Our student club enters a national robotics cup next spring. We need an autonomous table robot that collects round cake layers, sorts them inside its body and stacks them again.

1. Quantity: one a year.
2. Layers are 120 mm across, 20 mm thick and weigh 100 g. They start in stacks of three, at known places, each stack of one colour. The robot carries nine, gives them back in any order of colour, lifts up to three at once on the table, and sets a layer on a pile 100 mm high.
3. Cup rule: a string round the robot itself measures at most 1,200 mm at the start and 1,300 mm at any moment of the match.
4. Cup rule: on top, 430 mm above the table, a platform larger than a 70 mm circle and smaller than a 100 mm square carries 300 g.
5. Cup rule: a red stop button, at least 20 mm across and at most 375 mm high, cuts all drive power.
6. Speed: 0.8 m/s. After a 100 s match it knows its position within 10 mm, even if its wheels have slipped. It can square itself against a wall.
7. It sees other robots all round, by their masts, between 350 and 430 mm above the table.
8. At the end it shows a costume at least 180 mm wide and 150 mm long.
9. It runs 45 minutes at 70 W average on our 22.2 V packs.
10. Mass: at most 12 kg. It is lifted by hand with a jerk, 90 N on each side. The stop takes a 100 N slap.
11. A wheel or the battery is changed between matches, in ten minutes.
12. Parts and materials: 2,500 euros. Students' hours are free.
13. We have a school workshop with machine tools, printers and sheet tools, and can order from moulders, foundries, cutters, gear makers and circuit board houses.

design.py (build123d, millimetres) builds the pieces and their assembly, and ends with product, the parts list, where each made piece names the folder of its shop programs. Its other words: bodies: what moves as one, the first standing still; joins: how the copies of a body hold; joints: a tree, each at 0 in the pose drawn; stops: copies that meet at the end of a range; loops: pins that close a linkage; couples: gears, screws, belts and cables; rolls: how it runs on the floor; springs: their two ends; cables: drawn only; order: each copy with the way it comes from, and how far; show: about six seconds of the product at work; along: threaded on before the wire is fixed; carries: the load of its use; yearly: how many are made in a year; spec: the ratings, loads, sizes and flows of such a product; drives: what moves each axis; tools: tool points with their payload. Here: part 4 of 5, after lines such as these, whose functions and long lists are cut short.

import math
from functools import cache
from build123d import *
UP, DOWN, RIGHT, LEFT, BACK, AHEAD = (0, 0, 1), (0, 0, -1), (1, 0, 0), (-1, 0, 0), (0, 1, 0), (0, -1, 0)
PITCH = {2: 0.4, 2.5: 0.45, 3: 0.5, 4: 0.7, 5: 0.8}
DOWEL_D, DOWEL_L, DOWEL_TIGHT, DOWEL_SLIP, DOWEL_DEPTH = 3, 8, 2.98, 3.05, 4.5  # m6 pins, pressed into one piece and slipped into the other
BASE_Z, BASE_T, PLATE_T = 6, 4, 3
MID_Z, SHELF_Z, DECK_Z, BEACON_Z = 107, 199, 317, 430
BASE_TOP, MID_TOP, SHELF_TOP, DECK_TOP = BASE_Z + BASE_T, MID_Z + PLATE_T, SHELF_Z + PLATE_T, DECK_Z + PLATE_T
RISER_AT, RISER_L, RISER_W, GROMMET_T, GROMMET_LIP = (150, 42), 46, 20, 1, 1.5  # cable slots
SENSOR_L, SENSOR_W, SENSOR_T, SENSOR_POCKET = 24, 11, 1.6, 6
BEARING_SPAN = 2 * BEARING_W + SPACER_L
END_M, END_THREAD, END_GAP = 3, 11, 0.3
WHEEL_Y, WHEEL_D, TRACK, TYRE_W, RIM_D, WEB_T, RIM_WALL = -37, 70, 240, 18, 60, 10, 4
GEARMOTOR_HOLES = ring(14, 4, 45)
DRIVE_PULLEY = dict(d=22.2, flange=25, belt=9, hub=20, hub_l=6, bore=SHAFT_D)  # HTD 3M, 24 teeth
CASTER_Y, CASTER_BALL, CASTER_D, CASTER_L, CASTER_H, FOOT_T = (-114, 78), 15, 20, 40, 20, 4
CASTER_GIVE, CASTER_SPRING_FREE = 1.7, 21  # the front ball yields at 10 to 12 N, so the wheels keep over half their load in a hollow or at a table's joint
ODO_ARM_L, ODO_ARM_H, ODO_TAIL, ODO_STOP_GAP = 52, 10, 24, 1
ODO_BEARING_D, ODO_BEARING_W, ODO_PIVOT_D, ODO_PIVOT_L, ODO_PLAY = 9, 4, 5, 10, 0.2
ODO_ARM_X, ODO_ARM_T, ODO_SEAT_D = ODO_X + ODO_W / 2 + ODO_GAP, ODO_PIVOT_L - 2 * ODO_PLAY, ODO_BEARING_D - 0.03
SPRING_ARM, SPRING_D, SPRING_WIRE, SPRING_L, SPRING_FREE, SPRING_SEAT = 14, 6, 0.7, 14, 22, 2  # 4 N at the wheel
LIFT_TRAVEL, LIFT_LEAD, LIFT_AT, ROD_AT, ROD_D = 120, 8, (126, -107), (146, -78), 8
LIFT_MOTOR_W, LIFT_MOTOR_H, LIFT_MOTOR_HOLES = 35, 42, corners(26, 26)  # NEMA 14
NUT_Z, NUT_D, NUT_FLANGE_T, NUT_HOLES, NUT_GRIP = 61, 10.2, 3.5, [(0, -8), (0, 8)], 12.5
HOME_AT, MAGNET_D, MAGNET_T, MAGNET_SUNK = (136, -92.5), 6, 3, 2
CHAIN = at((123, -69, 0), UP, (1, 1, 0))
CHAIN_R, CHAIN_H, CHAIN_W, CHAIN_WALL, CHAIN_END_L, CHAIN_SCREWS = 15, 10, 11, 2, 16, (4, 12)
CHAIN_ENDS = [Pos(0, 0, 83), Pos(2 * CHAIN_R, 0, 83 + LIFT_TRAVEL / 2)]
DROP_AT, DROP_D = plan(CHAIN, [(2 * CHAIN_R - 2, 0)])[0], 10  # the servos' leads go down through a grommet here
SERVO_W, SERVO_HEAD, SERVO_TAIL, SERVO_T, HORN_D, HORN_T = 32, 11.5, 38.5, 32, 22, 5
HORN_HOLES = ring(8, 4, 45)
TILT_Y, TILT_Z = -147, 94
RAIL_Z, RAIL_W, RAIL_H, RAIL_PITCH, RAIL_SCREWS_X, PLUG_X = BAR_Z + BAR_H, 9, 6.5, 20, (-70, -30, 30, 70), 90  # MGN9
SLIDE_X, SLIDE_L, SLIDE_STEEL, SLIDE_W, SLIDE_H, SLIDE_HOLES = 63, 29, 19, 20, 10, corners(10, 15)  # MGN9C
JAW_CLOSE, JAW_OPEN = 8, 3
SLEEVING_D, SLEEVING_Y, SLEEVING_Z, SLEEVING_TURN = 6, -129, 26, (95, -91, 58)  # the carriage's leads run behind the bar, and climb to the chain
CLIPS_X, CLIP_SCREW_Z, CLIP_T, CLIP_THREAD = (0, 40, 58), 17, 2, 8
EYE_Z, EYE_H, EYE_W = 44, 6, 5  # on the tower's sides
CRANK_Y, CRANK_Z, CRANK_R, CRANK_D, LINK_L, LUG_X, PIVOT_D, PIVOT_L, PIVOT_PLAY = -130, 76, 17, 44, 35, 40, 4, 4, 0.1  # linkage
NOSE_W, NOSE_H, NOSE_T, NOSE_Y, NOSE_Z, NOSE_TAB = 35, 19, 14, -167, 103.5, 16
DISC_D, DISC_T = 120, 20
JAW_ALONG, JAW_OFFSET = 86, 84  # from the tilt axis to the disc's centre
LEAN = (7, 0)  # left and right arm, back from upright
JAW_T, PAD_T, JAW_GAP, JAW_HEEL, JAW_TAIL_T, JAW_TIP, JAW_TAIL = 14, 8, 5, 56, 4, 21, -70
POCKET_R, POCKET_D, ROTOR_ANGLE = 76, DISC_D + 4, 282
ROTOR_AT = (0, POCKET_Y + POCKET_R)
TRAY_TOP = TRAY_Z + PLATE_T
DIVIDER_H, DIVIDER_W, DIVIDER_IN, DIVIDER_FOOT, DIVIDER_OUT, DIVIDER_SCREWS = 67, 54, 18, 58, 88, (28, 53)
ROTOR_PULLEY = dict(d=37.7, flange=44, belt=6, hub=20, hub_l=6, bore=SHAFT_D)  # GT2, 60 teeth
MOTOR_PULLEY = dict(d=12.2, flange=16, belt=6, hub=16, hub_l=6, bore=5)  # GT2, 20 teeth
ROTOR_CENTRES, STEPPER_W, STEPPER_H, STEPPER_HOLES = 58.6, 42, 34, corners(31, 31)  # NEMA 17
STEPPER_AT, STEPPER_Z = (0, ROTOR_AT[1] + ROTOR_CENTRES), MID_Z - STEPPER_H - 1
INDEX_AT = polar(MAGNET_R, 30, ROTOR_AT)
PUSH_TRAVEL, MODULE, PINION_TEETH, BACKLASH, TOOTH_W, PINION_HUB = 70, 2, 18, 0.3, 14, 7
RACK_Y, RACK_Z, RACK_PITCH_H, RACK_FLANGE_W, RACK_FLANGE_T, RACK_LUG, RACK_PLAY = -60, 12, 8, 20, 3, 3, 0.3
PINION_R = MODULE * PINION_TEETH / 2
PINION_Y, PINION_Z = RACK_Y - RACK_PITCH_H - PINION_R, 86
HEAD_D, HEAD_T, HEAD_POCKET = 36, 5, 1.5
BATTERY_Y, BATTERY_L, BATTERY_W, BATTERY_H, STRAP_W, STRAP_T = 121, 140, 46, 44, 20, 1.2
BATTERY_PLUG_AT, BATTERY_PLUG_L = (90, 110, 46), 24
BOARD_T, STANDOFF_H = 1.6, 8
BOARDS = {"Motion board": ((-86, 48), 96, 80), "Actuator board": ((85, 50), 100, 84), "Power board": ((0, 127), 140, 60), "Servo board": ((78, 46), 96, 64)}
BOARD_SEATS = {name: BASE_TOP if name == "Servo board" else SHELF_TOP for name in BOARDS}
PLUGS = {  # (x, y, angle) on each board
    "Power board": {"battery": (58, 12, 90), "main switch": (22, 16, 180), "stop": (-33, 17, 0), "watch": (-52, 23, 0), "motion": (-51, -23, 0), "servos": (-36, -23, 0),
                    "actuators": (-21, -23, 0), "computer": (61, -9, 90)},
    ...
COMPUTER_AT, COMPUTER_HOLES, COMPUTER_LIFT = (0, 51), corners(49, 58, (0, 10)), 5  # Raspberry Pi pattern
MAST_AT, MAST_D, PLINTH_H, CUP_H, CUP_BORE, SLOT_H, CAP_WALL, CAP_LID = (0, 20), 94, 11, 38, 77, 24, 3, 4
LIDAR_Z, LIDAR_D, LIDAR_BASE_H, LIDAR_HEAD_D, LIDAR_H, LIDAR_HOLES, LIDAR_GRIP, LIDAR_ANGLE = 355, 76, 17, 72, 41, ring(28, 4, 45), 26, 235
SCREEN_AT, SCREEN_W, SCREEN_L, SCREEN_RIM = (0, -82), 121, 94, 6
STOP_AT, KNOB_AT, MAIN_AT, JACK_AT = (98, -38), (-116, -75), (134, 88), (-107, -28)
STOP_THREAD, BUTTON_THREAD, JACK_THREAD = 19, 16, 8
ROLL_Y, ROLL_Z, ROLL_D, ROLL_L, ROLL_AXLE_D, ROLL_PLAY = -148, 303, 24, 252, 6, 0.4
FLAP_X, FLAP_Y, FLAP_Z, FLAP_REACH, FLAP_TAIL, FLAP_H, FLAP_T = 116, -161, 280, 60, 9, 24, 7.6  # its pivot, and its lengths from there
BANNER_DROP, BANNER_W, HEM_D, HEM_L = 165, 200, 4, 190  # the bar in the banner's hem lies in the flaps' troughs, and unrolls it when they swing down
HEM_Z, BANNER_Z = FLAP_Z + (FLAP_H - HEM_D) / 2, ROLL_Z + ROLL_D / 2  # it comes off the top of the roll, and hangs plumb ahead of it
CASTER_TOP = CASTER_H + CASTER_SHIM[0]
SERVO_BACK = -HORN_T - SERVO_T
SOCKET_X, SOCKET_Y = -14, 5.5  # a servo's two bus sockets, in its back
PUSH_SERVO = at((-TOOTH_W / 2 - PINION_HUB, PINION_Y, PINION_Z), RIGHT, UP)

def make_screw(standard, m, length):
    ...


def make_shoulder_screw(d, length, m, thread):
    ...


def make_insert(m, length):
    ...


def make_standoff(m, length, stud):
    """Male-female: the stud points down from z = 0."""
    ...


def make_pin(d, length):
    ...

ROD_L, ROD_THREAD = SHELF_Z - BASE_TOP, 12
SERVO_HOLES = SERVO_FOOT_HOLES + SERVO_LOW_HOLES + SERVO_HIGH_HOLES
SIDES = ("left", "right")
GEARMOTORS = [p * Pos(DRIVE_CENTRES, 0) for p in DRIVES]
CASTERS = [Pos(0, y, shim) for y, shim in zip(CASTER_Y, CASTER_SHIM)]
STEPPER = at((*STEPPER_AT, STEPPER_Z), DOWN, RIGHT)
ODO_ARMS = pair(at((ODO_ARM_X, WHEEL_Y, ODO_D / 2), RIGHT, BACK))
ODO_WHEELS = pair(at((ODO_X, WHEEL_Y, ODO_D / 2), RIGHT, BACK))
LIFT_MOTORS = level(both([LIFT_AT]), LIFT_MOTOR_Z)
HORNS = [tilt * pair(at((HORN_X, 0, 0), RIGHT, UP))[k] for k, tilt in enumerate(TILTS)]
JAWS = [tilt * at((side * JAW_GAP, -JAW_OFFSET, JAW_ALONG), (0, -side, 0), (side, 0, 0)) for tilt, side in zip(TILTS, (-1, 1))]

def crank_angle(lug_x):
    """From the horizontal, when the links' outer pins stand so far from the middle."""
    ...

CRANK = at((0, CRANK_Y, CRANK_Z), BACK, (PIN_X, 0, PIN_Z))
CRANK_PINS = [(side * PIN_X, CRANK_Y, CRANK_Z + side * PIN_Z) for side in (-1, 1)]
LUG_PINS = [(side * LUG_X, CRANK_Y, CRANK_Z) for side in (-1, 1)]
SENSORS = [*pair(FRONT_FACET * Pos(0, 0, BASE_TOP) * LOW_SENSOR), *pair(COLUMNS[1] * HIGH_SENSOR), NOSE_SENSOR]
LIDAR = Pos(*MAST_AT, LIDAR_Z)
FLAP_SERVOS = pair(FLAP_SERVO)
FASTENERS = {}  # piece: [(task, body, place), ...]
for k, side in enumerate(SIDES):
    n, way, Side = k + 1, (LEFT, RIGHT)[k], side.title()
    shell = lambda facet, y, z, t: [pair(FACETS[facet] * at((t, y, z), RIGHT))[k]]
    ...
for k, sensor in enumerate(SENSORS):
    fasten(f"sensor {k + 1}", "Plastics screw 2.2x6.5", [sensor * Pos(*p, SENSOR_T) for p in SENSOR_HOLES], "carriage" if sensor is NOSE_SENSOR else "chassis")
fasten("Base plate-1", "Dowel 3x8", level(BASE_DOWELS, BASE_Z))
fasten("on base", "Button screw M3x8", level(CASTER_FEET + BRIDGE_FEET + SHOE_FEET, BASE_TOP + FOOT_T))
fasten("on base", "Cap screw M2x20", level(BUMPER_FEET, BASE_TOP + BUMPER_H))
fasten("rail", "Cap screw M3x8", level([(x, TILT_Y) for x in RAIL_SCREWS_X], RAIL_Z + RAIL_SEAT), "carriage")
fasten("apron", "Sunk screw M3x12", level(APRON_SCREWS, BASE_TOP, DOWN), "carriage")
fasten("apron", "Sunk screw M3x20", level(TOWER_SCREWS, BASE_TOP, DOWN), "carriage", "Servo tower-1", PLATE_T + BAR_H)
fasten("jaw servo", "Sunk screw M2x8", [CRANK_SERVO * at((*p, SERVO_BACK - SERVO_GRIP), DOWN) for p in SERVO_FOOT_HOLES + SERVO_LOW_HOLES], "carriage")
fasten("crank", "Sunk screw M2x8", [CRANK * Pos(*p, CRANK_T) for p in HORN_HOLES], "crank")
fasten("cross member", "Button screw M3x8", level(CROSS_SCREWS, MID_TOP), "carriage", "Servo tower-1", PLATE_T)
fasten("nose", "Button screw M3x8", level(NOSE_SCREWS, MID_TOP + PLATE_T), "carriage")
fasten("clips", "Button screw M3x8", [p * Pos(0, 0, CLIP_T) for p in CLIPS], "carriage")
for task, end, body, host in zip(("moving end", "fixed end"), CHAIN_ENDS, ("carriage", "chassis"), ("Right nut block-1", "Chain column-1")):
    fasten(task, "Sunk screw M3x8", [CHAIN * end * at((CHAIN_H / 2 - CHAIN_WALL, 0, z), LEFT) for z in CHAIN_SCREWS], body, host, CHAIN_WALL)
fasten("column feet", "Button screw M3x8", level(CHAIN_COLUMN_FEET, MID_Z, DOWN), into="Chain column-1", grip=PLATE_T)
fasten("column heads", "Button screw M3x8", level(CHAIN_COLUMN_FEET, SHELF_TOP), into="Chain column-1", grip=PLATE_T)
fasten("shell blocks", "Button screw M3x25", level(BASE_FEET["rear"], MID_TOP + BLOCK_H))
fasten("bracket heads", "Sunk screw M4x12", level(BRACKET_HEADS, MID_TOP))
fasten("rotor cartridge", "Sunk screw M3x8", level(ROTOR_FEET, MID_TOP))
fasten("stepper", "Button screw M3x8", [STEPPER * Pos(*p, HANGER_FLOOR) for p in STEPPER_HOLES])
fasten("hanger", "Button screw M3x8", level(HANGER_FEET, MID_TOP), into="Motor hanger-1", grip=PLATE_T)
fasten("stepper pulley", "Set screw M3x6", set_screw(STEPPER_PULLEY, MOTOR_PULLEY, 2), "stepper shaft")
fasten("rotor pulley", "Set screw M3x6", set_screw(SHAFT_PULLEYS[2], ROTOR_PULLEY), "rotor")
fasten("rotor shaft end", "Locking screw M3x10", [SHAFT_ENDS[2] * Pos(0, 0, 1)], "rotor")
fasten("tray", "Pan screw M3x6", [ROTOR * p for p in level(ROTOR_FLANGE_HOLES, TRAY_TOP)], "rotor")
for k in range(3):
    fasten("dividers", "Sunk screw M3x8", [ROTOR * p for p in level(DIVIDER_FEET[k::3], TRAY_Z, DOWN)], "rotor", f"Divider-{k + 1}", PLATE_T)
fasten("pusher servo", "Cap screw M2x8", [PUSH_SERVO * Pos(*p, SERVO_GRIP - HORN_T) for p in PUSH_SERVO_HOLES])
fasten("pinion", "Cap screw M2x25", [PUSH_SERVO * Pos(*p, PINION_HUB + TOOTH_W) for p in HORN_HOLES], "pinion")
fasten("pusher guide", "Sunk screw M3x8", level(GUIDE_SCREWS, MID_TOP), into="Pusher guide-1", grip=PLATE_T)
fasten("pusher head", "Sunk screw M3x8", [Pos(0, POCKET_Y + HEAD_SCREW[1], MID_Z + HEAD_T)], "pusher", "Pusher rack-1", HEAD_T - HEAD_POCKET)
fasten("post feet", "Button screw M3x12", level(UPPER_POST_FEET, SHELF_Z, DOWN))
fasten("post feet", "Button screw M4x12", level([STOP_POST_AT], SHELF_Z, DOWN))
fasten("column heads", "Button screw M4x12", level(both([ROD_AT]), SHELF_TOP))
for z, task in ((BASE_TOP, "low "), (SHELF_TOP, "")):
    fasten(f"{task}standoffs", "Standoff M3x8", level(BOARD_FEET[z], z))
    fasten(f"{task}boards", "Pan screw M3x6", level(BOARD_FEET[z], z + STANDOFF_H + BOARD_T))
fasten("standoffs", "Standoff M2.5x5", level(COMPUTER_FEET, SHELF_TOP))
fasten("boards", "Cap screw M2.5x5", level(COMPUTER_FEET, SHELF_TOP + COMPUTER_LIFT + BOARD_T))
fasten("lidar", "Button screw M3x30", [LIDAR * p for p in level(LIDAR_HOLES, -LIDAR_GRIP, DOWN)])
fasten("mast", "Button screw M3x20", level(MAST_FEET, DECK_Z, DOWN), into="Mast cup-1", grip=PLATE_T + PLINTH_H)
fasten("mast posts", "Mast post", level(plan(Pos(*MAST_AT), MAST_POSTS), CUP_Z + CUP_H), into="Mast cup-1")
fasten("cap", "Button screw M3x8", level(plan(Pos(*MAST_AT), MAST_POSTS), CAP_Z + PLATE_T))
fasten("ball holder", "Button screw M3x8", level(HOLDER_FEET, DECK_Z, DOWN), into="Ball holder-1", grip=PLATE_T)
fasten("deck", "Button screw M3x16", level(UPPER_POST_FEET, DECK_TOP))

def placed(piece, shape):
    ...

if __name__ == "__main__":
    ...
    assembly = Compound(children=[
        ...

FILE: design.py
        *placed("Pan screw M3x6", make_screw("ISO7045", 3, 6)),  # Pan screw M3x6
        *placed("Button screw M3x8", make_screw("ISO7380", 3, 8)),  # Button screw M3x8
        *placed("Button screw M3x12", make_screw("ISO7380", 3, 12)),  # Button screw M3x12
        *placed("Button screw M3x16", make_screw("ISO7380", 3, 16)),  # Button screw M3x16
        *placed("Button screw M3x20", make_screw("ISO7380", 3, 20)),  # Button screw M3x20
        *placed("Button screw M3x25", make_screw("ISO7380", 3, 25)),  # Button screw M3x25
        *placed("Button screw M3x30", make_screw("ISO7380", 3, 30)),  # Button screw M3x30
        *placed("Button screw M4x12", make_screw("ISO7380", 4, 12)),  # Button screw M4x12
        *placed("Locking screw M3x10", make_screw("ISO7380", END_M, 10)),  # Locking screw M3x10
        *placed("Sunk screw M2x8", make_screw("ISO10642", 2, 8)),  # Sunk screw M2x8
        *placed("Sunk screw M3x8", make_screw("ISO10642", 3, 8)),  # Sunk screw M3x8
        *placed("Sunk screw M3x12", make_screw("ISO10642", 3, 12)),  # Sunk screw M3x12
        *placed("Sunk screw M3x16", make_screw("ISO10642", 3, 16)),  # Sunk screw M3x16
        *placed("Sunk screw M3x20", make_screw("ISO10642", 3, 20)),  # Sunk screw M3x20
        *placed("Sunk screw M4x12", make_screw("ISO10642", 4, 12)),  # Sunk screw M4x12
        *placed("Cap screw M2x8", make_screw("ISO4762", 2, 8)),  # Cap screw M2x8
        *placed("Cap screw M2x20", make_screw("ISO4762", 2, 20)),  # Cap screw M2x20
        *placed("Cap screw M2x25", make_screw("ISO4762", 2, 25)),  # Cap screw M2x25
        *placed("Cap screw M2.5x5", make_screw("ISO4762", 2.5, 5)),  # Cap screw M2.5x5
        *placed("Cap screw M3x8", make_screw("ISO4762", 3, 8)),  # Cap screw M3x8
        *placed("Cap screw M3x16", make_screw("ISO4762", 3, 16)),  # Cap screw M3x16
        *placed("Set screw M3x6", make_screw("ISO4026", 3, 6)),  # Set screw M3x6
        *placed("Plastics screw 2.2x6.5", make_screw("TAPPING", 2.2, 6.5)),  # Plastics screw 2.2x6.5
        *placed("Plastics screw 2.2x9.5", make_screw("TAPPING", 2.2, 9.5)),  # Plastics screw 2.2x9.5
        *placed("Dowel 3x8", make_pin(DOWEL_D, DOWEL_L)),  # Dowel 3x8
        *placed("Odometry pivot", make_shoulder_screw(ODO_PIVOT_D, ODO_PIVOT_L, 4, 6)),  # Odometry pivot
        *placed("Link pivot", make_shoulder_screw(PIVOT_D, PIVOT_L, 3, PLATE_T)),  # Link pivot
        *placed("Standoff M3x8", make_standoff(3, STANDOFF_H, 5)),  # Standoff M3x8
        *placed("Standoff M2.5x5", make_standoff(2.5, COMPUTER_LIFT, 4)),  # Standoff M2.5x5
        *placed("Mast post", make_standoff(3, SLOT_H, 6)),  # Mast post
        *placed("Insert M3", make_insert(3, 6)),  # Insert M3
        *placed("Short insert M3", make_insert(3, 4)),  # Short insert M3
        *placed("Insert M4", make_insert(4, 6)),  # Insert M4
    ])

# ---------------------------------------------------------------- product

RED, DARK_RED, BLUE, NAVY, WHITE, BLACK = "#d8352a plastic", "#9e1a22 plastic", "#0f55b8 plastic", "#1d2456 plastic", "#e4e5ea plastic", "#1c1b1a plastic"
ALLOY, STEEL = "aluminium 6061-T6", "free-cutting steel 11SMnPb30"
MADE = {
    (ALLOY, "aluminium"): ["Base plate", "Middle plate", "Shelf", "Deck bearer", "Stop bearer", "Lower post", "Rear post", "Front post", "Drive bracket", "Bearing housing", "Inner spacer", "Outer spacer", "Wheel hub",
                           "Odometry wheel", "Lift knob", "Carriage cheek", "Front bar", "Cross member", "Jaw link", "Arm plate"],
    (ALLOY, "#b39a62 anodised aluminium"): ["Apron"], (ALLOY, "#46404c anodised aluminium"): ["Tray", "Stop post"],
    (STEEL, "steel"): ["Wheel shaft", "Rotor shaft"], (STEEL, "#dcc8bc fabric"): ["Hem bar"], ("spring steel", "steel"): ["Odometry spring", "Caster spring"],
    ("acrylic", "#4a1218 plastic"): ["Deck"], ("PET", NAVY): ["Left shell", "Right shell", "Battery cover"], ("PET", "clear"): ["Left window", "Right window", "Rear window"],
    ("PET", "#7c2024 plastic"): ["Left middle band", "Right middle band", "Left top band", "Right top band"],
    ("PETG", RED): ["Jaw", "Arm hub"], ("PETG", DARK_RED): ["Left column", "Right column", "Rear column", "Handle"],
    ("PETG", BLUE): ["Front shell block", "Rear shell block", "Bumper holder", "Left saddle", "Right saddle", "Arm spacer", "Ball holder"], ("PETG", "#0c3a8e plastic"): ["Divider"],
    ("PETG", NAVY): ["Corner column", "Left nut block", "Right nut block"], ("PETG", "#24486e plastic"): ["Marker block"],
    ("PETG", WHITE): ["Sensor housing", "Mast plinth", "Mast cup", "Mast cap"],
    ("PETG", BLACK): ["Odometry post", "Odometry arm", "Servo tower", "Jaw crank", "Motor hanger", "Pusher guide", "Pusher pinion", "Pusher rack", "Pusher head", "Battery shoe",
                      "Caster bridge", "Lift motor mount", "Chain column", "Flap servo frame"],
    ("foam", "black rubber"): ["Jaw pad"], ("PETG", "#c98a62 plastic"): ["Flap"], ("MDF", "#c98a62 wood"): ["Roll cheek"], ("beech", "beech"): ["Roll axle"], ("card", "white card"): ["Marker card"],
    ("FR4", "green"): list(BOARDS),
}
STANDARDS = {"Button screw": "ISO7380", "Pan screw": "ISO7045", "Sunk screw": "ISO10642", "Cap screw": "ISO4762", "Set screw": "ISO4026", "Plastics screw": "TAPPING", "Dowel": "ISO2338"}


def thread(d, start, end, male=False, pitch=None):
    return {"male": male, "d": d, "pitch": pitch or PITCH[d], "from": start, "to": end}


def threads(d, points, z0, z1):
    return [thread(d, [*p, z0], [*p, z1]) for p in points]


def stud(d, z0, z1, pitch=None):
    return [thread(d, [0, 0, z0], [0, 0, z1], True, pitch)]


def bought(name, finish, grams, tapped=(), material=None):
    return {"bought": name, "finish": finish, "grams": grams, **({"threads": list(tapped)} if tapped else {}), **({"material": material} if material else {})}


def pulley(name, grams, sizes):
    return bought(name, "aluminium", grams, [thread(3, [sizes["hub"] / 2, 0, sizes["hub_l"] / 2], [sizes["bore"] / 2, 0, sizes["hub_l"] / 2])], ALLOY)


def standoff(m, length, screw, finish, grams):
    return bought(f"hexagon standoff M{m} x {length}, male-female", finish, grams, stud(m, 0, -screw) + threads(m, [(0, 0)], length, max(0.8, length - 7)), "brass C360")


GEARMOTOR = "DC motor 24 V 25 W with 19:1 planetary gearhead, 36 mm"
LIFT_UNIT = "NEMA 14 stepper 1 A 0.18 Nm with Tr8x8 lead screw and nut"
ROTOR_MOTOR = "NEMA 17 stepper motor 1.2 A 0.26 Nm"
SERVO = "bus servo 12 V 1.5 Nm, 254:1 (AX-12A)"
MICRO_SERVO = "micro servo 5 V 0.7 A 0.18 Nm, metal gears (MG90S)"
RAIL = "miniature linear rail MGN9 x 200 with two MGN9C blocks"
LIDAR_UNIT = "360 degree lidar 5 V 2.5 W, class 1, with motor (RPLIDAR A2)"
COMPUTER = "single-board computer 5 V 7 W (Raspberry Pi 4)"
STOP, BUTTON = "emergency stop switch 19 mm, latching, normally closed, 24 V 3 A", "push button switch 16 mm, 24 V 1 A"
ENCODER, CASTER, TOP_BEARING = "modular encoder 5 V, 1024 lines, 4 mm bore", "ball caster 15 mm, flanged", "flanged ball bearing F688ZZ 8 x 16 x 5"
BOUGHT = {
    "Gearmotor": bought(GEARMOTOR, "steel", 345, threads(3, GEARMOTOR_HOLES, 0, -7.5)), "Gearmotor shaft": bought(GEARMOTOR, "steel", 13),
    "Lift motor": bought(LIFT_UNIT, "#3a3228 paint", 200, threads(3, LIFT_MOTOR_HOLES, 0, -4.5)), "Lead screw": bought(LIFT_UNIT, "steel", 58),
    "Lead nut": bought(LIFT_UNIT, "brass", 13, threads(3, NUT_HOLES, 0, -NUT_FLANGE_T)),
    "Rotor motor": bought(ROTOR_MOTOR, "black paint", 220, threads(3, STEPPER_HOLES, 0, -4.5)), "Rotor motor shaft": bought(ROTOR_MOTOR, "steel", 4),
    "Servo": bought(SERVO, "#2b2926 plastic", 52, threads(2, SERVO_HOLES, -HORN_T, -HORN_T - 5) + threads(2, SERVO_HOLES, SERVO_BACK, SERVO_BACK + 5)),
    "Servo horn": bought(SERVO, BLACK, 3, threads(2, HORN_HOLES, 0, 0.3 - HORN_T)),
    "Flap servo": bought(MICRO_SERVO, BLACK, 13), "Flap servo horn": bought(MICRO_SERVO, BLACK, 0.5),
    "Chain end": bought("end bracket of a drag chain 7 x 7, R15, with its half of the links", BLACK, 4, material="PA6"),
    "Cable clip": bought("nylon P-clip for 6 mm", BLACK, 0.4, material="PA6"), "Wheel key": bought("parallel key DIN 6885 A 2 x 2 x 8", "steel", 0.25, material="steel C45"),
    "Rail": bought(RAIL, "steel", 76), "Rail block": bought(RAIL, "steel", 16, threads(3, SLIDE_HOLES, SLIDE_H, SLIDE_H - 3.2)),
    "Rail plug": bought("stop plug for a 9 mm rail", "#e0602a rubber", 0.3, material="rubber"),
    "Bearing 608 outer": {"bought": "BEARING 608"}, "Bearing 608 inner": {"bought": "BEARING 608"}, "Bearing 684 outer": {"bought": "BEARING 684"}, "Bearing 684 inner": {"bought": "BEARING 684"},
    "Bearing F688 outer": bought(TOP_BEARING, "steel", 3), "Bearing F688 inner": bought(TOP_BEARING, "steel", 1.5),
    "Guide rod": bought("hardened ground shaft 8 h6 x 189, ends tapped M4", "steel", 72, threads(4, [(0, 0)], 0, ROD_THREAD) + threads(4, [(0, 0)], ROD_L, ROD_L - ROD_THREAD), "hardened shaft steel"),
    "Ball bushing": bought("linear ball bushing LM8LUU", "steel", 27),
    "Drive pulley": pulley("timing pulley HTD 3M, 24 teeth, bore 8", 15, DRIVE_PULLEY), "Drive belt": bought("timing belt 162-3M-9", "black rubber", 4, material="rubber"),
    "Rotor pulley": pulley("timing pulley GT2, 60 teeth, bore 8", 35, ROTOR_PULLEY), "Stepper pulley": pulley("timing pulley GT2, 20 teeth, bore 5", 6, MOTOR_PULLEY),
    "Rotor belt": bought("timing belt 200-GT2-6", "black rubber", 2, material="rubber"),
    "Tyre": bought("polyurethane tyre 70 x 60 x 18, 60 Shore A", "#5a4a38 rubber", 22, material="TPU"), "End washer": bought("wide washer 3.2 x 12 x 1", "zinc steel", 0.8),
    "Caster": bought(CASTER, BLACK, 8), "Caster ball": bought(CASTER, "steel", 14), "Caster shim": bought("washer DIN 9021 M3", "zinc steel", 0.35),
    "Odometry tyre": bought("O-ring NBR, bore 41, cord 3, stretched 7% over the rim", "black rubber", 1.2, material="rubber"), "Odometry axle": {"bought": "ISO2338 4x24"},
    "Encoder": bought(ENCODER, BLACK, 8), "Encoder hub": bought(ENCODER, "aluminium", 1),
    "Microswitch": bought("roller lever microswitch 30 V 1 A (D2F-L2)", "#b9a88c plastic", 1), "Range sensor": bought("time-of-flight range sensor module 5 V 20 mA, I2C", "#7a0f18 plastic", 1.5),
    "Magnet": {"bought": "MAGNET 6x3"}, "Hall sensor": bought("Hall sensor M5, 5 V", "steel", 6, stud(5, PLATE_T + 1.5, 0)),
    "Battery": bought("lithium polymer battery 6S 22.2 V 3 Ah with protection board and thermistor, in a safety bag", "#30323a fabric", 540),
    "Grommet": bought("rubber grommet strip for 3 mm plate", "black rubber", 1.2, material="rubber"), "Round grommet": bought("rubber grommet for a 10 mm hole", "black rubber", 0.4, material="rubber"),
    "Battery plug": bought("XT60 plug and socket, 30 A", "#e6c83c plastic", 7),
    "Battery strap": bought("hook-and-loop strap 20 x 250", "black fabric", 5, material="fabric"),
    "Computer": bought(COMPUTER, "#14582c plastic", 36), "Computer ports": bought(COMPUTER, "steel", 14),
    "Lidar base": bought(LIDAR_UNIT, BLACK, 110, threads(3, LIDAR_HOLES, 0, 5)), "Lidar head": bought(LIDAR_UNIT, BLACK, 80),
    "Marker tape": bought("self-adhesive hook-and-loop pad 77", "black fabric", 3, material="fabric"),
    "Screen": bought("5 inch touch display 5 V 2 W with cover glass", "#5c6a70 plastic", 130),
    "Stop button": bought(STOP, "chrome", 38, stud(STOP_THREAD, 0, -14, 1)), "Stop button head": bought(STOP, "#c8201e paint", 10),
    "Blue button": bought(BUTTON, "chrome", 20, stud(BUTTON_THREAD, 0, -14, 1)), "Blue button head": bought(BUTTON, "#1238a0 paint", 4),
    "Main switch": bought("main switch 16 mm, latching, 24 V 20 A", "#e6c83c plastic", 18, stud(BUTTON_THREAD, 0, -14, 1)),
    "Start socket": bought("switched jack socket 3.5 mm for the start cord", BLACK, 3, stud(JACK_THREAD, 0, -9, 0.75)),
    **{f"Panel nut M{d}": bought(f"panel nut M{d} x {p}", "chrome", grams, [thread(d, [0, 0, 0], [0, 0, h], pitch=p)]) for d, p, h, grams in ((STOP_THREAD, 1, 3, 3), (BUTTON_THREAD, 1, 3, 2.5), (JACK_THREAD, 0.75, 2, 1))},
    "Cherry": {**bought("foam ball 22 mm", "#e0322c foam", 1, material="foam"), "prop": True},
    "Costume roll": bought(f"polyester banner {BANNER_W} wide with a hem, rolled on a card core 252 long", "#dcc8bc fabric", 35, material="fabric"),
    "Nut M3": {"bought": "ISO4032 M3"}, "Insert M3": {"bought": "INSERT M3x6"}, "Short insert M3": {"bought": "INSERT M3x4"}, "Insert M4": {"bought": "INSERT M4x6"},
    "Locking screw M3x10": bought("button screw M3 x 10 with nylon locking patch", "zinc steel", 0.7, stud(END_M, 0, -10)),
    "Odometry pivot": bought("shoulder screw 5 x 10, M4, with locking patch", "steel", 3, stud(4, -ODO_PIVOT_L, -ODO_PIVOT_L - 6)),
    "Link pivot": bought("shoulder screw 4 x 4, M3, with locking patch", "steel", 1, stud(3, -PIVOT_L, -PIVOT_L - PLATE_T)),
    "Standoff M3x8": standoff(3, STANDOFF_H, 5, "steel", 1), "Standoff M2.5x5": standoff(2.5, COMPUTER_LIFT, 4, "steel", 0.5), "Mast post": standoff(3, SLOT_H, 6, "steel", 3),
    **{name: {"bought": f"{STANDARDS[kind]} {size}", "finish": "zinc steel"} for name in FASTENERS for kind, _, size in [name.rpartition(" ")] if kind in STANDARDS},
}
COPIES = [(f"{piece}-{k + 1}", *entry) for piece, entries in FASTENERS.items() for k, entry in enumerate(entries)]  # (copy, task, body, place)
INSERTS = [(copy, host, place) for copy, host, _, place in COPIES if "insert" in copy.lower() or copy.startswith("Dowel")]
HOSTS = list(dict.fromkeys(host for _, host, _ in INSERTS))


def each(piece, *numbers):
    return [f"{piece}-{n}" for n in numbers]


def normal(place):
    return [round(v, 5) for v in Plane(place).z_dir]


def put(copies, way=UP, travel=450, **how):
    """One step; a piece comes with its inserts and dowels."""
    copies = [copies] if isinstance(copies, str) else copies
    return {"put": [f"@{copy} with inserts" if copy in HOSTS else copy for copy in copies], "from": list(way), "travel": travel, **how}


def by_way(copies):
    ways = {}
    for copy, place in copies:
        ways.setdefault(tuple(normal(place)), []).append(copy)
    return [put(names, way, 36) for way, names in ways.items()]


def screw(*tasks):
    return [step for task in tasks for step in by_way([(copy, place) for copy, its, _, place in COPIES if its == task])]


def group(name, *steps):
    return {"group": name, "steps": list(steps)}


def cartridge(n, way):
    """Each bearing is pressed onto the shaft by its inner ring."""
    bearing = lambda k: put([f"Bearing 608 outer-{k}", f"Bearing 608 inner-{k}"], way, 70)
    return [bearing(2 * n - 1), put([f"Outer spacer-{n}", f"Inner spacer-{2 * n - 1}"], way, 70), bearing(2 * n)]


BODIES = {"chassis": [], "carriage": ["Apron-1", "Front bar-1", "Rail-1", "Servo tower-1", "Cross member-1", "Sensor housing-1", "Servo-3", "Range sensor-5", "Left nut block-1", "Right nut block-1",
                                      "Chain end-1", *each("Magnet", 2, 3), *each("Cable clip", 1, 2, 3), *[c for piece in ("Carriage cheek", "Rail plug", "Ball bushing", "Lead nut") for c in each(piece, 1, 2)]],
          "crank": ["Servo horn-3", "Jaw crank-1"], "pinion": ["Servo horn-4", "Pusher pinion-1"], "pusher": ["Pusher rack-1", "Pusher head-1"], "lidar head": ["Lidar head-1"],
          "rotor": ["Tray-1", "Rotor shaft-1", "Rotor pulley-1", "Magnet-1", "End washer-3", *each("Divider", 1, 2, 3), *each("Bearing 608 inner", 5, 6), *each("Inner spacer", 5, 6)],
          "stepper shaft": ["Rotor motor shaft-1", "Stepper pulley-1"], "front caster": ["Caster-1"], "front ball": ["Caster ball-1"], "rear ball": ["Caster ball-2"],
          "costume roll": ["Costume roll-1", "Roll axle-1"], "hem": ["Hem bar-1"]}
JOINS = [[copy, host, "press"] for copy, host, _ in INSERTS]  # an insert is knurled, and melted in with a hot tip
JOINS += [[f"Bearing 608 inner-{k}", shaft, "press"] for k, shaft in enumerate(each("Wheel shaft", 1, 1, 2, 2) + each("Rotor shaft", 1, 1), 1)]
JOINS += [["Magnet-1", "Tray-1", "glue"], ["Marker card-1", "Marker block-1", "glue"], ["Cherry-1", "Ball holder-1", "rests"],
          ["Computer ports-1", "Computer-1", "solder"],
          ["Screen-1", "Deck-1", "glue"],  # double-sided tape under its rim
          ["Marker tape-1", "Mast cap-1", "glue"], ["Marker block-1", "Marker tape-1", "glue"],  # each half is stuck on; hooks and loops part, and the marker lifts off
          ["Costume roll-1", "Roll axle-1", "glue"]]
PUSH_RATIO = math.radians(PINION_R)
FRONT_POCKET = (270 - 60 - ROTOR_ANGLE) % 120  # rotor turn that brings the next pocket to the front
JAW_RANGE = [crank_angle(LUG_X) - crank_angle(LUG_X - JAW_CLOSE), crank_angle(LUG_X) - crank_angle(LUG_X + JAW_OPEN)]
HAND_OVER = TRAY_TOP + DIVIDER_H + 1 + JAW_T / 2 - TILT_Z - JAW_OFFSET  # lift at which the jaws lie 1 over the dividers
CATCH = TILT_Z + JAW_OFFSET + HAND_OVER - DISC_T / 2 - MID_Z - HEAD_T - 0.5  # pusher stroke that ends 0.5 under the disc there
FLAPS_OPEN, ROLL_RATIO = {f"{side} flap": 90 for side in SIDES}, math.radians(ROLL_D / 2)


def joint(name, kind, on, moves, place, axis, span=None, **more):
    return {"name": name, "type": kind, "on": on, "moves": moves, "at": list(place), "axis": list(axis), **({"range": span} if span else {}), **more}


def drive(name, by, rated, peak, speed):
    return {"joint": name, "by": by, "rated": rated, "peak": peak, "speed": speed, "brake": False}


JOINTS = [joint("lift", "slide", "chassis", "carriage", (*ROD_AT, NUT_Z), UP, [0, LIFT_TRAVEL]),
          joint("jaws", "hinge", "carriage", "crank", CRANK.position, BACK, JAW_RANGE),
          joint("rotor", "hinge", "chassis", "rotor", (*ROTOR_AT, MID_Z - BEARING_SPAN / 2), UP),
          joint("rotor motor", "hinge", "chassis", "stepper shaft", STEPPER.position, UP),
          joint("pinion", "hinge", "chassis", "pinion", PUSH_SERVO.position, RIGHT, [0, PUSH_TRAVEL / PUSH_RATIO], after={"rotor": FRONT_POCKET}),
          joint("pusher", "slide", "chassis", "pusher", (0, RACK_Y, PINION_Z), UP, [0, PUSH_TRAVEL]),
          joint("lidar", "hinge", "chassis", "lidar head", LIDAR.position + (0, 0, LIDAR_BASE_H), UP),
          joint("caster spring", "slide", "chassis", "front caster", (0, CASTER_Y[0], BASE_TOP), UP, [0, CASTER_GIVE]),
          *[joint(f"{end} caster", "hinge", on, f"{end} ball", p.position + (0, 0, CASTER_BALL / 2), RIGHT)
            for end, on, p in zip(("front", "rear"), ("front caster", "chassis"), CASTERS)],  # the balls roll every way
          joint("costume roll", "hinge", "chassis", "costume roll", (0, ROLL_Y, ROLL_Z), RIGHT, after=FLAPS_OPEN, holds_by=["Hem bar-1", "Flap-1"]),
          joint("banner", "cord", "chassis", "hem", (0, FLAP_Y, BANNER_Z), DOWN, [0, BANNER_DROP], after=FLAPS_OPEN)]  # its head is glued to the core, and it ends hanging taut
COUPLES = [{"follows": "rotor motor", "drive": "rotor", "between": ["Stepper pulley-1", "Rotor pulley-1"], "belt": "Rotor belt-1"},
           {"follows": "pusher", "drive": "pinion", "ratio": PUSH_RATIO, "between": ["Pusher rack-1", "Pusher pinion-1"]},
           {"follows": "banner", "drive": "costume roll", "ratio": ROLL_RATIO, "drum": "Costume roll-1"}]
STOPS = [{"joint": "lift", "at": 0, "between": ["Apron-1", "Base plate-1"]}, {"joint": "lift", "at": LIFT_TRAVEL, "between": ["Right nut block-1", "Bearing F688 outer-2"]},
         {"joint": "pusher", "at": 0, "between": ["Pusher head-1", "Pusher guide-1"]}, {"joint": "pusher", "at": PUSH_TRAVEL, "between": ["Pusher rack-1", "Pusher guide-1"]},
         {"joint": "caster spring", "at": 0, "between": ["Caster-1", "Caster shim-1"]}, {"joint": "caster spring", "at": CASTER_GIVE, "between": ["Caster-1", "Caster bridge-1"]}]
AXES = [drive("lift", ["Lift motor-2", "Lead screw-2"], 60, 110, 150),  # both lift motors step as one and share these forces; each homes on its own sensor, which levels the carriage
        drive("jaws", ["Servo-3", "Servo horn-3"], 0.5, 1.5, 300),
        drive("rotor", ["Rotor motor-1", "Rotor motor shaft-1"], 0.55, 0.75, 240), drive("pinion", ["Servo-4", "Servo horn-4"], 0.5, 1.5, 300),
        drive("lidar", ["Lidar base-1", "Lidar head-1"], 0.005, 0.01, 3600)]
LOOPS, TOOLS = [], []
SPRINGS = [{"copy": "Caster spring-1", "from": ["front caster", [0, CASTER_Y[0], CASTER_TOP]], "to": ["chassis", [0, CASTER_Y[0], CASTER_TOP + SPRING_L]]}]
ASIDE = [group(f"{host} with inserts", {"put": [host]}, *by_way([(copy, place) for copy, its, place in INSERTS if its == host])) for host in HOSTS]
ODO_SWING = math.degrees(math.atan(ODO_STOP_GAP / ODO_TAIL))

for k, side in enumerate(SIDES):
    n, sign, Side = k + 1, 2 * k - 1, side.title()
    out, inward, twice = (sign, 0, 0), (-sign, 0, 0), (2 * n - 1, 2 * n)
    own = lambda *pieces: [f"{piece}-{n}" for piece in pieces]
    BODIES |= {f"{side} wheel": own("Wheel shaft", "Wheel key", "Drive pulley", "Wheel hub", "Tyre", "End washer") + each("Bearing 608 inner", *twice) + each("Inner spacer", *twice),
               f"{side} motor shaft": [*own("Gearmotor shaft"), f"Drive pulley-{n + 2}"],
               f"{side} odometry arm": own("Odometry arm", "Encoder") + each("Bearing 684 outer", *twice),
               f"{side} odometry wheel": own("Odometry wheel", "Odometry tyre", "Odometry axle", "Encoder hub") + each("Bearing 684 inner", *twice),
               f"{side} lead screw": own("Lead screw", "Bearing F688 inner", "Lift knob"), f"{side} slide": [*own("Rail block", "Servo"), f"{Side} saddle-1"],
               f"{side} link": own("Jaw link"), f"{side} arm": own("Servo horn", "Arm hub", "Arm plate", "Jaw", "Jaw pad") + each("Arm spacer", *twice),
               f"{side} flap": own("Flap servo horn", "Flap")}
    JOINS += [[*own("Tyre", "Wheel hub"), "glue"], [*own("Odometry axle", "Odometry wheel"), "press"], [*own("Encoder hub", "Odometry axle"), "press"],  # the axle is an m6 pin
              [*own("Bearing F688 inner", "Lead screw"), "press"],  # a push fit on the thread's crest: it comes off by hand with the shelf
              [*own("Bearing F688 outer"), "Shelf-1", "press"], [*own("Ball bushing"), f"{Side} nut block-1", "glue"],
              [*own("Rail plug"), "Rail-1", "press"], [*own("Jaw pad", "Jaw"), "glue"], [*own("Flap", "Flap servo horn"), "glue"], [f"Magnet-{n + 1}", f"{Side} nut block-1", "glue"],
              *[[f"Bearing 684 {part}-{j}", *own(seat), "press"] for j in twice for part, seat in (("outer", "Odometry arm"), ("inner", "Odometry axle"))]]
    pivot, seat = ODO_ARMS[k] * Pos(ODO_ARM_L, 0, ODO_ARM_T / 2), (ODO_ARMS[k] * Pos(ODO_ARM_L - SPRING_ARM, 0, ODO_ARM_T / 2)).position + (0, 0, ODO_ARM_H / 2 - SPRING_SEAT)
    JOINTS += [joint(f"{side} wheel", "hinge", "chassis", f"{side} wheel", (sign * TRACK / 2, WHEEL_Y, WHEEL_D / 2), RIGHT),
               joint(f"{side} motor", "hinge", "chassis", f"{side} motor shaft", GEARMOTORS[k].position, RIGHT),
               joint(f"{side} odometry arm", "hinge", "chassis", f"{side} odometry arm", pivot.position, RIGHT, [-ODO_SWING, ODO_SWING], lifted=True),
               joint(f"{side} odometry wheel", "hinge", f"{side} odometry arm", f"{side} odometry wheel", ODO_WHEELS[k].position, RIGHT),
               joint(f"{side} lead screw", "hinge", "chassis", f"{side} lead screw", LIFT_MOTORS[k].position, UP),
               joint(f"{side} jaw", "slide", "carriage", f"{side} slide", (sign * SLIDE_X, TILT_Y, RAIL_Z + RAIL_H), out, [-JAW_CLOSE, JAW_OPEN]),
               joint(f"{side} link", "hinge", "crank", f"{side} link", CRANK_PINS[k], BACK),
               joint(f"{side} tilt", "hinge", f"{side} slide", f"{side} arm", HORNS[k].position, RIGHT, [LEAN[k] - 90, LEAN[k] + 90], after={"lift": HAND_OVER}),
               joint(f"{side} flap", "hinge", "chassis", f"{side} flap", FLAP_SERVOS[k].position, (0, -sign, 0), [0, FLAPS_OPEN[f"{side} flap"]])]
    LOOPS += [{"between": [f"{side} link", f"{side} slide"], "at": list(LUG_PINS[k]), "axis": list(BACK)}]
    COUPLES += [{"follows": f"{side} motor", "drive": f"{side} wheel", "between": [f"Drive pulley-{n + 2}", f"Drive pulley-{n}"], "belt": f"Drive belt-{n}"},
                {"follows": f"{side} lead screw", "drive": "lift", "ratio": -360 / LIFT_LEAD, "between": own("Lead screw", "Lead nut"), "unit": True}]
    STOPS += [{"joint": f"{side} odometry arm", "at": end, "between": own("Odometry arm", "Odometry post")} for end in (-ODO_SWING, ODO_SWING)]
    SPRINGS += [{"copy": f"Odometry spring-{n}", "from": [f"{side} odometry arm", list(seat)], "to": ["chassis", list(seat + (0, 0, SPRING_L))]}]
    AXES += [drive(f"{side} wheel", own("Gearmotor", "Gearmotor shaft"), 0.5, 1.2, 1650), drive(f"{side} tilt", own("Servo", "Servo horn"), 0.5, 1.5, 300),
             drive(f"{side} flap", own("Flap servo", "Flap servo horn"), 0.06, 0.18, 500)]
    TOOLS += [{"on": f"Jaw pad-{n}", "at": list(JAWS[k].position), "payload_kg": 0.15}]  # the two jaws share three discs
    ASIDE += [
        group(f"{side} cartridge", put(own("Wheel shaft")), *cartridge(n, out), put(own("Bearing housing"), inward, 60)),
        group(f"{side} belt", put(own("Drive pulley")), {"put": own("Drive belt"), "in_place": "wound"}, {"put": [f"Drive pulley-{n + 2}"], "from": list(out), "travel": 30}),  # an endless belt, laid round both
        group(f"{side} wheel", put(own("Wheel hub")), put(own("Tyre"), out, 40)),
        group(f"{side} drive", put(own("Drive bracket")), put(f"@{side} cartridge", inward, 80), *screw(f"{side} cartridge"),
              put(own("Gearmotor", "Gearmotor shaft"), inward, 60), *screw(f"{side} gearmotor"),
              put(f"Inner spacer-{2 * n}", out, 60), put(f"@{side} belt", out, 60), *screw(f"{side} pulley", f"{side} motor pulley"),
              put(own("Wheel key"), DOWN, 20), put(f"@{side} wheel", out, 40), put(own("End washer"), out, 20), *screw(f"{side} shaft end")),
        group(f"{side} odometry wheel", put(own("Odometry wheel")), put(own("Odometry axle"), out, 30), {"put": own("Odometry tyre"), "in_place": "opened"}),  # stretched over the rim
        group(f"{side} odometry arm", put(own("Odometry arm")), *[put([f"Bearing 684 outer-{j}", f"Bearing 684 inner-{j}"], out, 20) for j in twice],
              put(f"@{side} odometry wheel", inward, 30), put(own("Encoder", "Encoder hub"), out, 20), *screw(f"{side} encoder")),
        group(f"{side} odometer", put(own("Odometry post")), put(own("Odometry spring"), DOWN, 40), put(f"@{side} odometry arm", DOWN, 60), *screw(f"{side} odometry pivot")),
        group(f"{side} bumper", put(own("Bumper holder")), put(own("Microswitch"), AHEAD, 20)),
        group(f"{side} lift", put(own("Lift motor mount")), put(own("Lift motor", "Lead screw", "Lead nut"), DOWN, 190), *screw(f"{side} lift motor")),
        group(f"{side} flap", put(own("Flap servo frame")), put(own("Flap servo", "Flap servo horn"), AHEAD, 30), *screw(f"{side} flap servo"), put(own("Flap"), AHEAD, 20),
              put(own("Roll cheek"), out, 20), *screw(f"{side} flap frame"), put(own("Nut M3"), out, 20)),
        group(f"{side} cheek", put(f"{Side} nut block-1"), put(f"Magnet-{n + 1}", UP, 30), put(own("Ball bushing"), DOWN, 60), put(own("Carriage cheek"), inward, 20), *screw(f"{side} nut block")),
        group(f"{side} arm", put(own("Jaw")), put(own("Jaw pad"), inward, 60), put(each("Arm spacer", *twice), out, 20), put(own("Arm plate"), out, 20), *screw(f"{side} jaw")),
    ]
for copy, _, body, _ in COPIES:
    BODIES[body].append(copy)

ASIDE += [
    group("crank", put("Jaw crank-1"), put(each("Jaw link", 1, 2), AHEAD, 20), *screw("crank pins")),
    group("tower", put("Servo tower-1"), put(["Servo-3", "Servo horn-3"], UP, 90), *screw("jaw servo"), put("@crank", BACK, 40), *screw("crank")),
    group("carriage", put("Front bar-1"), put(["Rail-1", "Rail block-1", "Rail block-2"], UP, 30),
          {**screw("rail")[0], "aside": {"Rail block-1": [13, 0, 0], "Rail block-2": [-13, 0, 0]}}, put(each("Rail plug", 1, 2), UP, 20),
          put(["Left saddle-1", "Right saddle-1"], UP, 30), *screw("saddles"),
          put(["Servo-1", "Servo horn-1"], UP, 70), *screw("left servo"), put(["Servo-2", "Servo horn-2"], UP, 70), *screw("right servo"),
          put("@tower", UP, 100), put("Apron-1", DOWN, 20), *screw("apron", "lug pins"), put(each("Cable clip", 1, 2, 3), BACK, 20), *screw("clips"),
          put("Cross member-1", UP, 20), *screw("cross member"), put("Sensor housing-1", UP, 40), *screw("nose"), put("Range sensor-5", AHEAD, 30), *screw("sensor 5"),
          put("@left cheek", LEFT, 30), put("@right cheek", RIGHT, 30), *screw("left cheek", "right cheek"), put("Chain end-1", UP, 30), *screw("moving end"),
          put("Arm hub-1", LEFT, 30), *screw("left horn"), put("@left arm", LEFT, 60), *screw("left arm"),
          put("Arm hub-2", RIGHT, 30), *screw("right horn"), put("@right arm", RIGHT, 60), *screw("right arm")),
    group("rotor motor", put("Motor hanger-1"), put(["Rotor motor-1", "Rotor motor shaft-1"], UP, 70), *screw("stepper"), put("Stepper pulley-1", DOWN, 30), *screw("stepper pulley")),
    group("pusher", put("Pusher guide-1"), put(["Servo-4", "Servo horn-4"], LEFT, 50), *screw("pusher servo"), put("Pusher rack-1", DOWN, 110), put("Pusher pinion-1", RIGHT, 60),
          *screw("pinion"), put("Pusher head-1", UP, 20), *screw("pusher head")),
    group("chain column", put("Chain column-1"), put("Chain end-2", UP, 60), *screw("fixed end")),
    group("middle tier", put("Middle plate-1"), put([*each("Grommet", 1, 2), "Round grommet-1"], UP, 20),
          put("Rotor shaft-1", UP, 70), *cartridge(3, DOWN), put("Bearing housing-3", DOWN, 70), *screw("rotor cartridge"),
          *[put(copy, DOWN, 50) for copy in ("Inner spacer-6", "Rotor pulley-1", "End washer-3")], *screw("rotor shaft end", "rotor pulley"),
          put("@rotor motor", DOWN, 70), *screw("hanger"), {"put": ["Rotor belt-1"], "in_place": "wound"},  # an endless belt, slipped on with the hanger slid forward
          put("@pusher", DOWN, 70), *screw("pusher guide"), put("Hall sensor-1", DOWN, 20),
          put(["Left column-1", "Right column-1", *each("Rear column", 1, 2), "@chain column"], UP, 20), *screw("column feet")),
    group("rotor", put("Tray-1"), put(["Magnet-1", *each("Divider", 1, 2, 3)], UP, 80), *screw("dividers")),
    group("shelf", put("Shelf-1"), put(each("Grommet", 3, 4), UP, 20), put([*each("Front post", 1, 2), *each("Rear post", 1, 2), "Stop post-1"], UP, 20), put(each("Hall sensor", 2, 3), UP, 20),
          *screw("post feet", "standoffs"), put([f"{name}-1" for name, z in BOARD_SEATS.items() if z == SHELF_TOP], UP, 130), put(["Computer-1", "Computer ports-1"], UP, 130), *screw("boards")),
    group("mast", put("Mast plinth-1"), put(["Lidar base-1", "Lidar head-1"], UP, 20), *screw("lidar"), put("Mast cup-1", UP, 80), *screw("mast posts"), put("Mast cap-1", UP, 20), *screw("cap")),
    group("costume", put("Roll axle-1"), put("Costume roll-1", RIGHT, 270)),
    group("deck", put("Deck-1"), put(["Deck bearer-1", "Stop bearer-1"], DOWN, 20), put(["@mast", "Screen-1", "Main switch-1", "Start socket-1", "Ball holder-1", *each("Handle", 1, 2)], UP, 50),
          put(["Stop button-1", "Stop button head-1"], UP, 50), put(["Blue button-1", "Blue button head-1"], UP, 50),
          put(["Panel nut M19-1", "Panel nut M8-1", *each("Panel nut M16", 1, 2)], DOWN, 50), *screw("mast", "ball holder", "handles"),
          put("@left flap", DOWN, 20), *screw("left roll cheek"), put("@costume", RIGHT, 60), {"put": ["@right flap"], "path": [[3.5, 0, 0], [0, 0, -70]]}, *screw("right roll cheek"),
          {"put": ["Hem bar-1"], "path": [[0, 0, 4.5], [0, -30, 0]]}),
]
ORDER = [
    *ASIDE, put("Base plate-1"),
    # each part goes onto its dowels, and is screwed down before the next
    *[step for n, side in enumerate(SIDES, 1)
      for copy, task in ((f"@{side} drive", "drive"), (f"@{side} odometer", "odometer"), (f"@{side} lift", "lift"), (f"Lower post-{n}", "lower post"),
                         (f"Corner column-{n}", "corner column"), (f"Guide rod-{n}", "rod"))
      for step in (put(copy, UP, 230), *screw(f"{side} {task}"))],
    put(["@left bumper", "@right bumper", *each("Battery shoe", 1, 2), *each("Caster shim", 1, 2)], UP, 230),
    *[put([f"Caster-{n}", f"Caster ball-{n}"], UP, 120) for n in (1, 2)], put("Caster spring-1", UP, 120), put("Caster bridge-1", UP, 120), *screw("on base", "low standoffs"),
    put("Servo board-1", UP, 120), *screw("low boards"),
    put("@carriage", UP, 230), *screw("left nut", "right nut"),  # the left rod and the nuts are tightened last, with the carriage down
    put("@middle tier", UP, 230), put("Front shell block-1", LEFT, 60), put("Front shell block-2", RIGHT, 60), put(each("Rear shell block", 1, 2), UP, 130),
    *screw("shell blocks", "bracket heads"), put("@rotor", UP, 130), *screw("tray"),
    *[put(f"Range sensor-{k + 1}", normal(SENSORS[k]), 60) for k in range(4)], *screw(*[f"sensor {k + 1}" for k in range(4)]),
    put("@shelf", UP, 60), *screw("column heads"), *[put([f"Bearing F688 outer-{n}", f"Bearing F688 inner-{n}"], UP, 130) for n in (1, 2)],
    put(each("Lift knob", 1, 2), UP, 130), *screw("left knob", "right knob"),
    put("@deck", UP, 80), *screw("deck"), {"put": ["Battery-1"], "path": [[0, 0, 6], [0, 120, 0]]}, {"put": ["Battery strap-1"], "in_place": "tied"},
    put("Battery plug-1", BACK, 80),
    *[put(f"{side.title()} {sheet}-1", way, 80) for side, way in zip(SIDES, (LEFT, RIGHT)) for sheet in ("shell", "window", "middle band", "top band")], *screw("left shell", "right shell"),
    put(["Battery cover-1", "Rear window-1"], BACK, 80), *screw("rear covers"),
    put("Marker tape-1", UP, 20), put("Marker block-1", UP, 20), put("Marker card-1", UP, 20), put("Cherry-1", UP, 40),
]


def tilt(angle):
    """Both arms, so far forward of upright."""
    return {f"{side} tilt": angle + lean for side, lean in zip(SIDES, LEAN)}


def cable(cores, d, colour, *way, bend=None):
    """A cable along a line of corners, each of which is rounded. A body's name holds for the corners after it."""
    body, points = "chassis", []
    for item in way:
        if isinstance(item, str):
            body = item
        else:
            points.append((body, Vector(item)))
    legs = [b - a for (_, a), (_, b) in zip(points, points[1:])]
    wish = [0, *((bend or 4 * d) * math.tan(math.radians(u.get_angle(v)) / 2) for u, v in zip(legs, legs[1:])), 0]
    share = [min(1, (leg.length - 0.2) / max(a + b, 0.1)) for leg, a, b in zip(legs, wish, wish[1:])]
    cut = [w * min(share[max(k - 1, 0):k + 1]) for k, w in enumerate(wish)]
    through = []
    for k, leg in enumerate(legs):
        heading = leg.normalized()
        ends = [(points[k][0], points[k][1] + heading * cut[k]), (points[k + 1][0], points[k + 1][1] - heading * cut[k + 1])]
        through += [[on, [round(v, 2) for v in p], [round(v, 3) for v in heading]] for on, p in ends[:1 + ((ends[1][1] - ends[0][1]).length > 2 or k == len(legs) - 1)]]
    return {"d": d, "finish": f"{colour} rubber", "cores": cores, "through": through}


def plug(board, name, rise):
    """The last two corners of a cable: over a board's plug, and down into it."""
    (x, y), (u, v, _) = BOARDS[f"{board} board"][0], PLUGS[f"{board} board"][name]
    top = BOARD_SEATS[f"{board} board"] + STANDOFF_H + BOARD_T
    return [(x + u, y + v, top + rise), (x + u, y + v, top + 3)]


def header(y, rise):
    x, top = COMPUTER_AT[0] + 24.5, SHELF_TOP + COMPUTER_LIFT + 10
    return [(x, COMPUTER_AT[1] + y, top + rise), (x, COMPUTER_AT[1] + y, top)]


def riser(side, column, row, low, high):
    """Straight up through the slots in the middle plate and the shelf."""
    x, y = side * (RISER_AT[0] + 4 * column), RISER_AT[1] + 9 * row
    return [(x, y, low), (x, y, high)]


def under(place, depth, drop):
    return [(*place, DECK_TOP - depth), (*place, DECK_TOP - depth - drop)]


def coil(x, y, z, turns):
    """Spare length, wound up in front of the boards."""
    return [(x + u * (22 - 2 * k), y + 3 * (k + n / 4), z + v * (13 - k)) for k in range(turns) for n, (u, v) in enumerate(((1, -1), (-1, -1), (-1, 1), (1, 1)))]


def on_chain(x, z):
    return (CHAIN * Pos(x, 0, z)).position


CHAIN_LOW, CHAIN_HIGH = (end.position.Z for end in CHAIN_ENDS)
ARCH = [*[on_chain(x, CHAIN_HIGH + CHAIN_END_L + CHAIN_R + 4) for x in (0, 2 * CHAIN_R)], "chassis"]
SLEEVING = [(CLIPS_X[1] - 5, SLEEVING_Y, SLEEVING_Z), (76, SLEEVING_Y, SLEEVING_Z), SLEEVING_TURN, on_chain(0, CHAIN_LOW - 21), on_chain(0, CHAIN_LOW)]


def down_tower(side, y):
    """Through an eye of the tower, and into the sleeving."""
    x = side * (SERVO_W / 2 + 8 + EYE_W / 2)
    return ["carriage", (x, y, EYE_Z + 12), (x, y, EYE_Z - 6), (x, SLEEVING_Y, SLEEVING_Z)]


def carriage_lead(cores, d, colour, start, end):
    """From the carriage through the sleeving and the chain."""
    return cable(cores, d, colour, *start, *SLEEVING[1:-1], *ARCH, *end, bend=CHAIN_R)


def servo_lead(name, k, *start):
    """Flat, three cores of 0.5 mm2, from one servo to its own plug."""
    x, y = DROP_AT[0] + 2 * k, DROP_AT[1]
    return carriage_lead(3, 1.5, "black", start, [on_chain(2 * CHAIN_R, CHAIN_HIGH - 6), (x, y, MID_TOP + 6), (x, y, 92 - 3 * k), (122, -4, 80 - 3 * k), *plug("Servo", name, 34 - 3 * k)])


# Rails
#   22.2 V, 15 A: battery and its plug, then the fuse on the power board and the main switch. Fused branches: stop loop 0.5 A, "logic" 1 A, computer's converter 2 A; they stay on at a stop.
#   22.2 V, 12 A, switched: through the relay and a MOSFET in series, both of which the stop button opens. The MOSFET closes after the contact and ramps the rail up,
#     so that the contact switches no inrush. Fused branches: "motion" 7 A, "servos" 5 A, "actuators" 4 A.
#   12 V, 2 x 3 A: two 5 A converters on the servo board, two servos on each; all four may stall together.
#   5 V, 3 A: converter on the power board; computer, lidar and screen.   5 V, 1 A: one converter each on the motion and actuator boards; controller and sensors.
#   5 V, 2 A, switched: converter on the actuator board; the two flap servos.
# Motion board
#   Wheel motors: a DRV8871 each, 2.7 A, "left motor" and "right motor".   Odometry encoders: "left encoder" and "right encoder".
#   Bumper switches: "left bumper" and "right bumper".   Left range sensors: I2C, "low sensor" and "high sensor".   Start cord and blue button: "start" and "button".
# Actuator board
#   Lift and rotor motors: an A4988 each with a step line of its own, set to 1 A for "left lift" and "right lift", and to 1.2 A for "rotor".   Flap servos: "left flap" and "right flap".
#   Hall sensors: "left home", "right home" and "index".   Right and middle range sensors: I2C, "low sensor", "high sensor" and "nose sensor".   The servos' data line: "bus".
# Servo board
#   "left tilt", "right tilt", "jaws" and "pusher": a 3 A plug, a 2 A fuse and a lead for each servo, which draws 1.5 A at a stall.
# Computer: a serial "link" to the motion and actuator boards, the lidar on its header, the screen on its own socket; "watch" tells it that the stop is pressed,
#   and it then holds every drive off until the blue button is pushed. No axis has a brake.
# Keying: on one board, plugs of one series and size have one pin-out.
#   Power board: battery XT60, main switch XT30, stop PH 2, watch XH 2, motion VH 4, actuators VH 3, servos VH 2, computer Micro-Fit 2.
#   Actuator board: supply VH 3, steppers XH 4, link XH 3, bus XH 2; Hall sensors PH 3, flap servos PH 4 and range sensors PH 5, all with ground on pin 1 and 5 V on pin 2.
CABLES = [
    cable(2, 5, "#b01818", (BATTERY_L / 2, *BATTERY_PLUG_AT[1:]), Vector(BATTERY_PLUG_AT) - (BATTERY_PLUG_L / 2, 0, 0)),
    cable(2, 5, "#b01818", *[Vector(BATTERY_PLUG_AT) + (BATTERY_PLUG_L / 2 + run, 0, 0) for run in (0, 11)], *riser(1, -0.3, 1.8, 62, 248), (95, 122, 256), *plug("Power", "battery", 42)),
    cable(2, 5, "#b01818", *under(MAIN_AT, 30, 26), (70, 150, 272), *plug("Power", "main switch", 48)),
    cable(2, 2.5, "#b01818", *under(STOP_AT, 38, 16), (60, 30, 276), (-20, 110, 268), *plug("Power", "stop", 40), bend=30),
    cable(4, 4.2, "#b01818", *plug("Power", "motion", 40)[::-1], *plug("Motion", "supply", 40)),
    cable(3, 5, "#b01818", *plug("Power", "actuators", 44)[::-1], *plug("Actuator", "supply", 44)),
    cable(2, 4, "#b01818", *plug("Power", "servos", 56)[::-1], (90, 98, 284), *riser(1, 0, 0.4, 52, 288)[::-1], *plug("Servo", "supply", 30)),
    cable(2, 2, "white", *plug("Actuator", "bus", 30)[::-1], *riser(1, 0, -0.5, 64, 244)[::-1], *plug("Servo", "bus", 42)),
    cable(2, 2, "white", *plug("Power", "watch", 26)[::-1], *header(24, 30)),
    cable(2, 3, "black", *plug("Power", "computer", 30)[::-1], *header(33, 24)),
    cable(3, 2.5, "white", *plug("Motion", "link", 26)[::-1], (-40, 26, 238), *header(-4, 26), bend=25),
    cable(3, 2.5, "white", *plug("Actuator", "link", 26)[::-1], *header(-12, 20), bend=15),
    cable(5, 3, "black", (*MAST_AT, LIDAR_Z), (*MAST_AT, 285), *header(12, 42), bend=25),
    cable(15, 3, "black", *under((0, SCREEN_AT[1] + 35), 10, 20), (-40, 30, 284), (0, COMPUTER_AT[1] + 38.5, 262), (0, COMPUTER_AT[1] + 38.5, SHELF_TOP + COMPUTER_LIFT + 7), bend=25),
    cable(2, 2.5, "#1848b0", *under(KNOB_AT, 30, 52), (-118, -30, 226), *plug("Motion", "button", 34), bend=25),
    cable(2, 2.5, "#b01818", *under(JACK_AT, 18, 34), *plug("Motion", "start", 42), bend=25),
    # wheels
    cable(2, 3.5, "#b01818", (-12, WHEEL_Y + 17.7, 80), (-12, -2, 80), (-70, -2, 86), *riser(-1, -1, -0.2, 84, 250), *plug("Motion", "left motor", 34)),
    cable(2, 3.5, "black", (12, WHEEL_Y + 17.7, 80), (12, -2, 80), (70, -2, 86), *riser(1, -1, -0.4, 84, 268), (40, 34, 292), (-50, 44, 290), *plug("Motion", "right motor", 52), bend=18),
    cable(4, 3, "white", "left odometry arm", (-161.5, WHEEL_Y, 36), (-161.5, WHEEL_Y, 50), "chassis", (-161.5, 0, 50), *riser(-1, 1, 1.1, 58, 230), *plug("Motion", "left encoder", 20), bend=11),
    cable(4, 3, "#5a3a28", "right odometry arm", (161.5, WHEEL_Y, 36), (161.5, WHEEL_Y, 50), "chassis", (161.5, 0, 50), *riser(1, 1, 0.9, 58, 284), (90, 12, 296), (-10, 4, 268), *plug("Motion", "right encoder", 40), bend=14),
    # steppers, pusher and index
    cable(4, 3, "#5a3a28", (-143.5, LIFT_AT[1], 20), (-162, LIFT_AT[1], 20), (-162, -70, 58), (-162, -5, 58), *riser(-1, 1, 0.1, 68, 280), (-60, 20, 300), (26, 50, 280), *plug("Actuator", "left lift", 46), bend=14),
    cable(4, 3, "#1848b0", (143.5, LIFT_AT[1], 20), (162, LIFT_AT[1], 20), (162, -70, 58), (162, -5, 58), *riser(1, 1, 0.1, 68, 276), (134, 46, 280), *plug("Actuator", "right lift", 58)),
    cable(4, 3, "#b01818", (0, STEPPER_AT[1] + STEPPER_W / 2, 101), (0, 110, 101), (-80, 104, 94), *riser(-1, -0.5, 1.7, 86, 284), (-100, 72, 298), (40, 70, 292), *plug("Actuator", "rotor", 62), bend=16),
    cable(3, 1.5, "black", *[(PUSH_SERVO * Pos(SOCKET_X, -SOCKET_Y, SERVO_BACK + z)).position for z in (3, -8)], (-54, -74, 52), (-30, -8, 44), *plug("Servo", "pusher", 26), bend=8),
    cable(3, 2.5, "black", (*INDEX_AT, MID_Z - 24), (*INDEX_AT, 68), *riser(1, -1, 0.7, 74, 260), *plug("Actuator", "index", 46)),
    cable(3, 2.5, "#1848b0", (*HOME_AT, SHELF_TOP + 24), (*HOME_AT, 246), (160, -76, 250), (158, -20, 246), *plug("Actuator", "right home", 36), bend=12),
    cable(3, 2.5, "#1848b0", (-HOME_AT[0], HOME_AT[1], SHELF_TOP + 24), (-HOME_AT[0], HOME_AT[1], 246), (-134, 2, 258), (-70, 10, 280), (10, 8, 250), *plug("Actuator", "left home", 38), bend=12),
    cable(14, SLEEVING_D, "#3c3a44", "carriage", *SLEEVING, bend=3 * SLEEVING_D),
    cable(14, CHAIN_H - 1, "black", "carriage", on_chain(0, CHAIN_LOW + CHAIN_END_L), *ARCH, on_chain(2 * CHAIN_R, CHAIN_HIGH + CHAIN_END_L), bend=CHAIN_R),
    *[servo_lead(f"{side} tilt", k - 1, f"{side} slide", *[(s * x, TILT_Y + SOCKET_Y, TILT_Z + SOCKET_X) for x in (50, 38)], *down_tower(s, -138)) for k, (side, s) in enumerate(zip(SIDES, (-1, 1)))],
    servo_lead("jaws", 1, "carriage", *[(x, y, CRANK_Z + SOCKET_X) for x, y in ((SOCKET_Y, -163), (SOCKET_Y, -169), (24, -169))], *down_tower(1, -142)),
    carriage_lead(5, 2, "#8a8c92", ["carriage", (0, NOSE_Y + SENSOR_POCKET + 4, NOSE_Z), (0, -148, NOSE_Z), (27, -148, NOSE_Z - 4), *down_tower(1, -140)],
                  [on_chain(2 * CHAIN_R, CHAIN_HIGH - 12), (137, -34, 122), *riser(1, -1, -1.2, 124, 256), *plug("Actuator", "nose sensor", 40)]),
    *[cable(0, 0.5, "#dcc8bc", (x, FLAP_Y, BANNER_Z), "hem", (x, FLAP_Y, HEM_Z + HEM_D / 2)) for x in (0, -85, 85)],
]
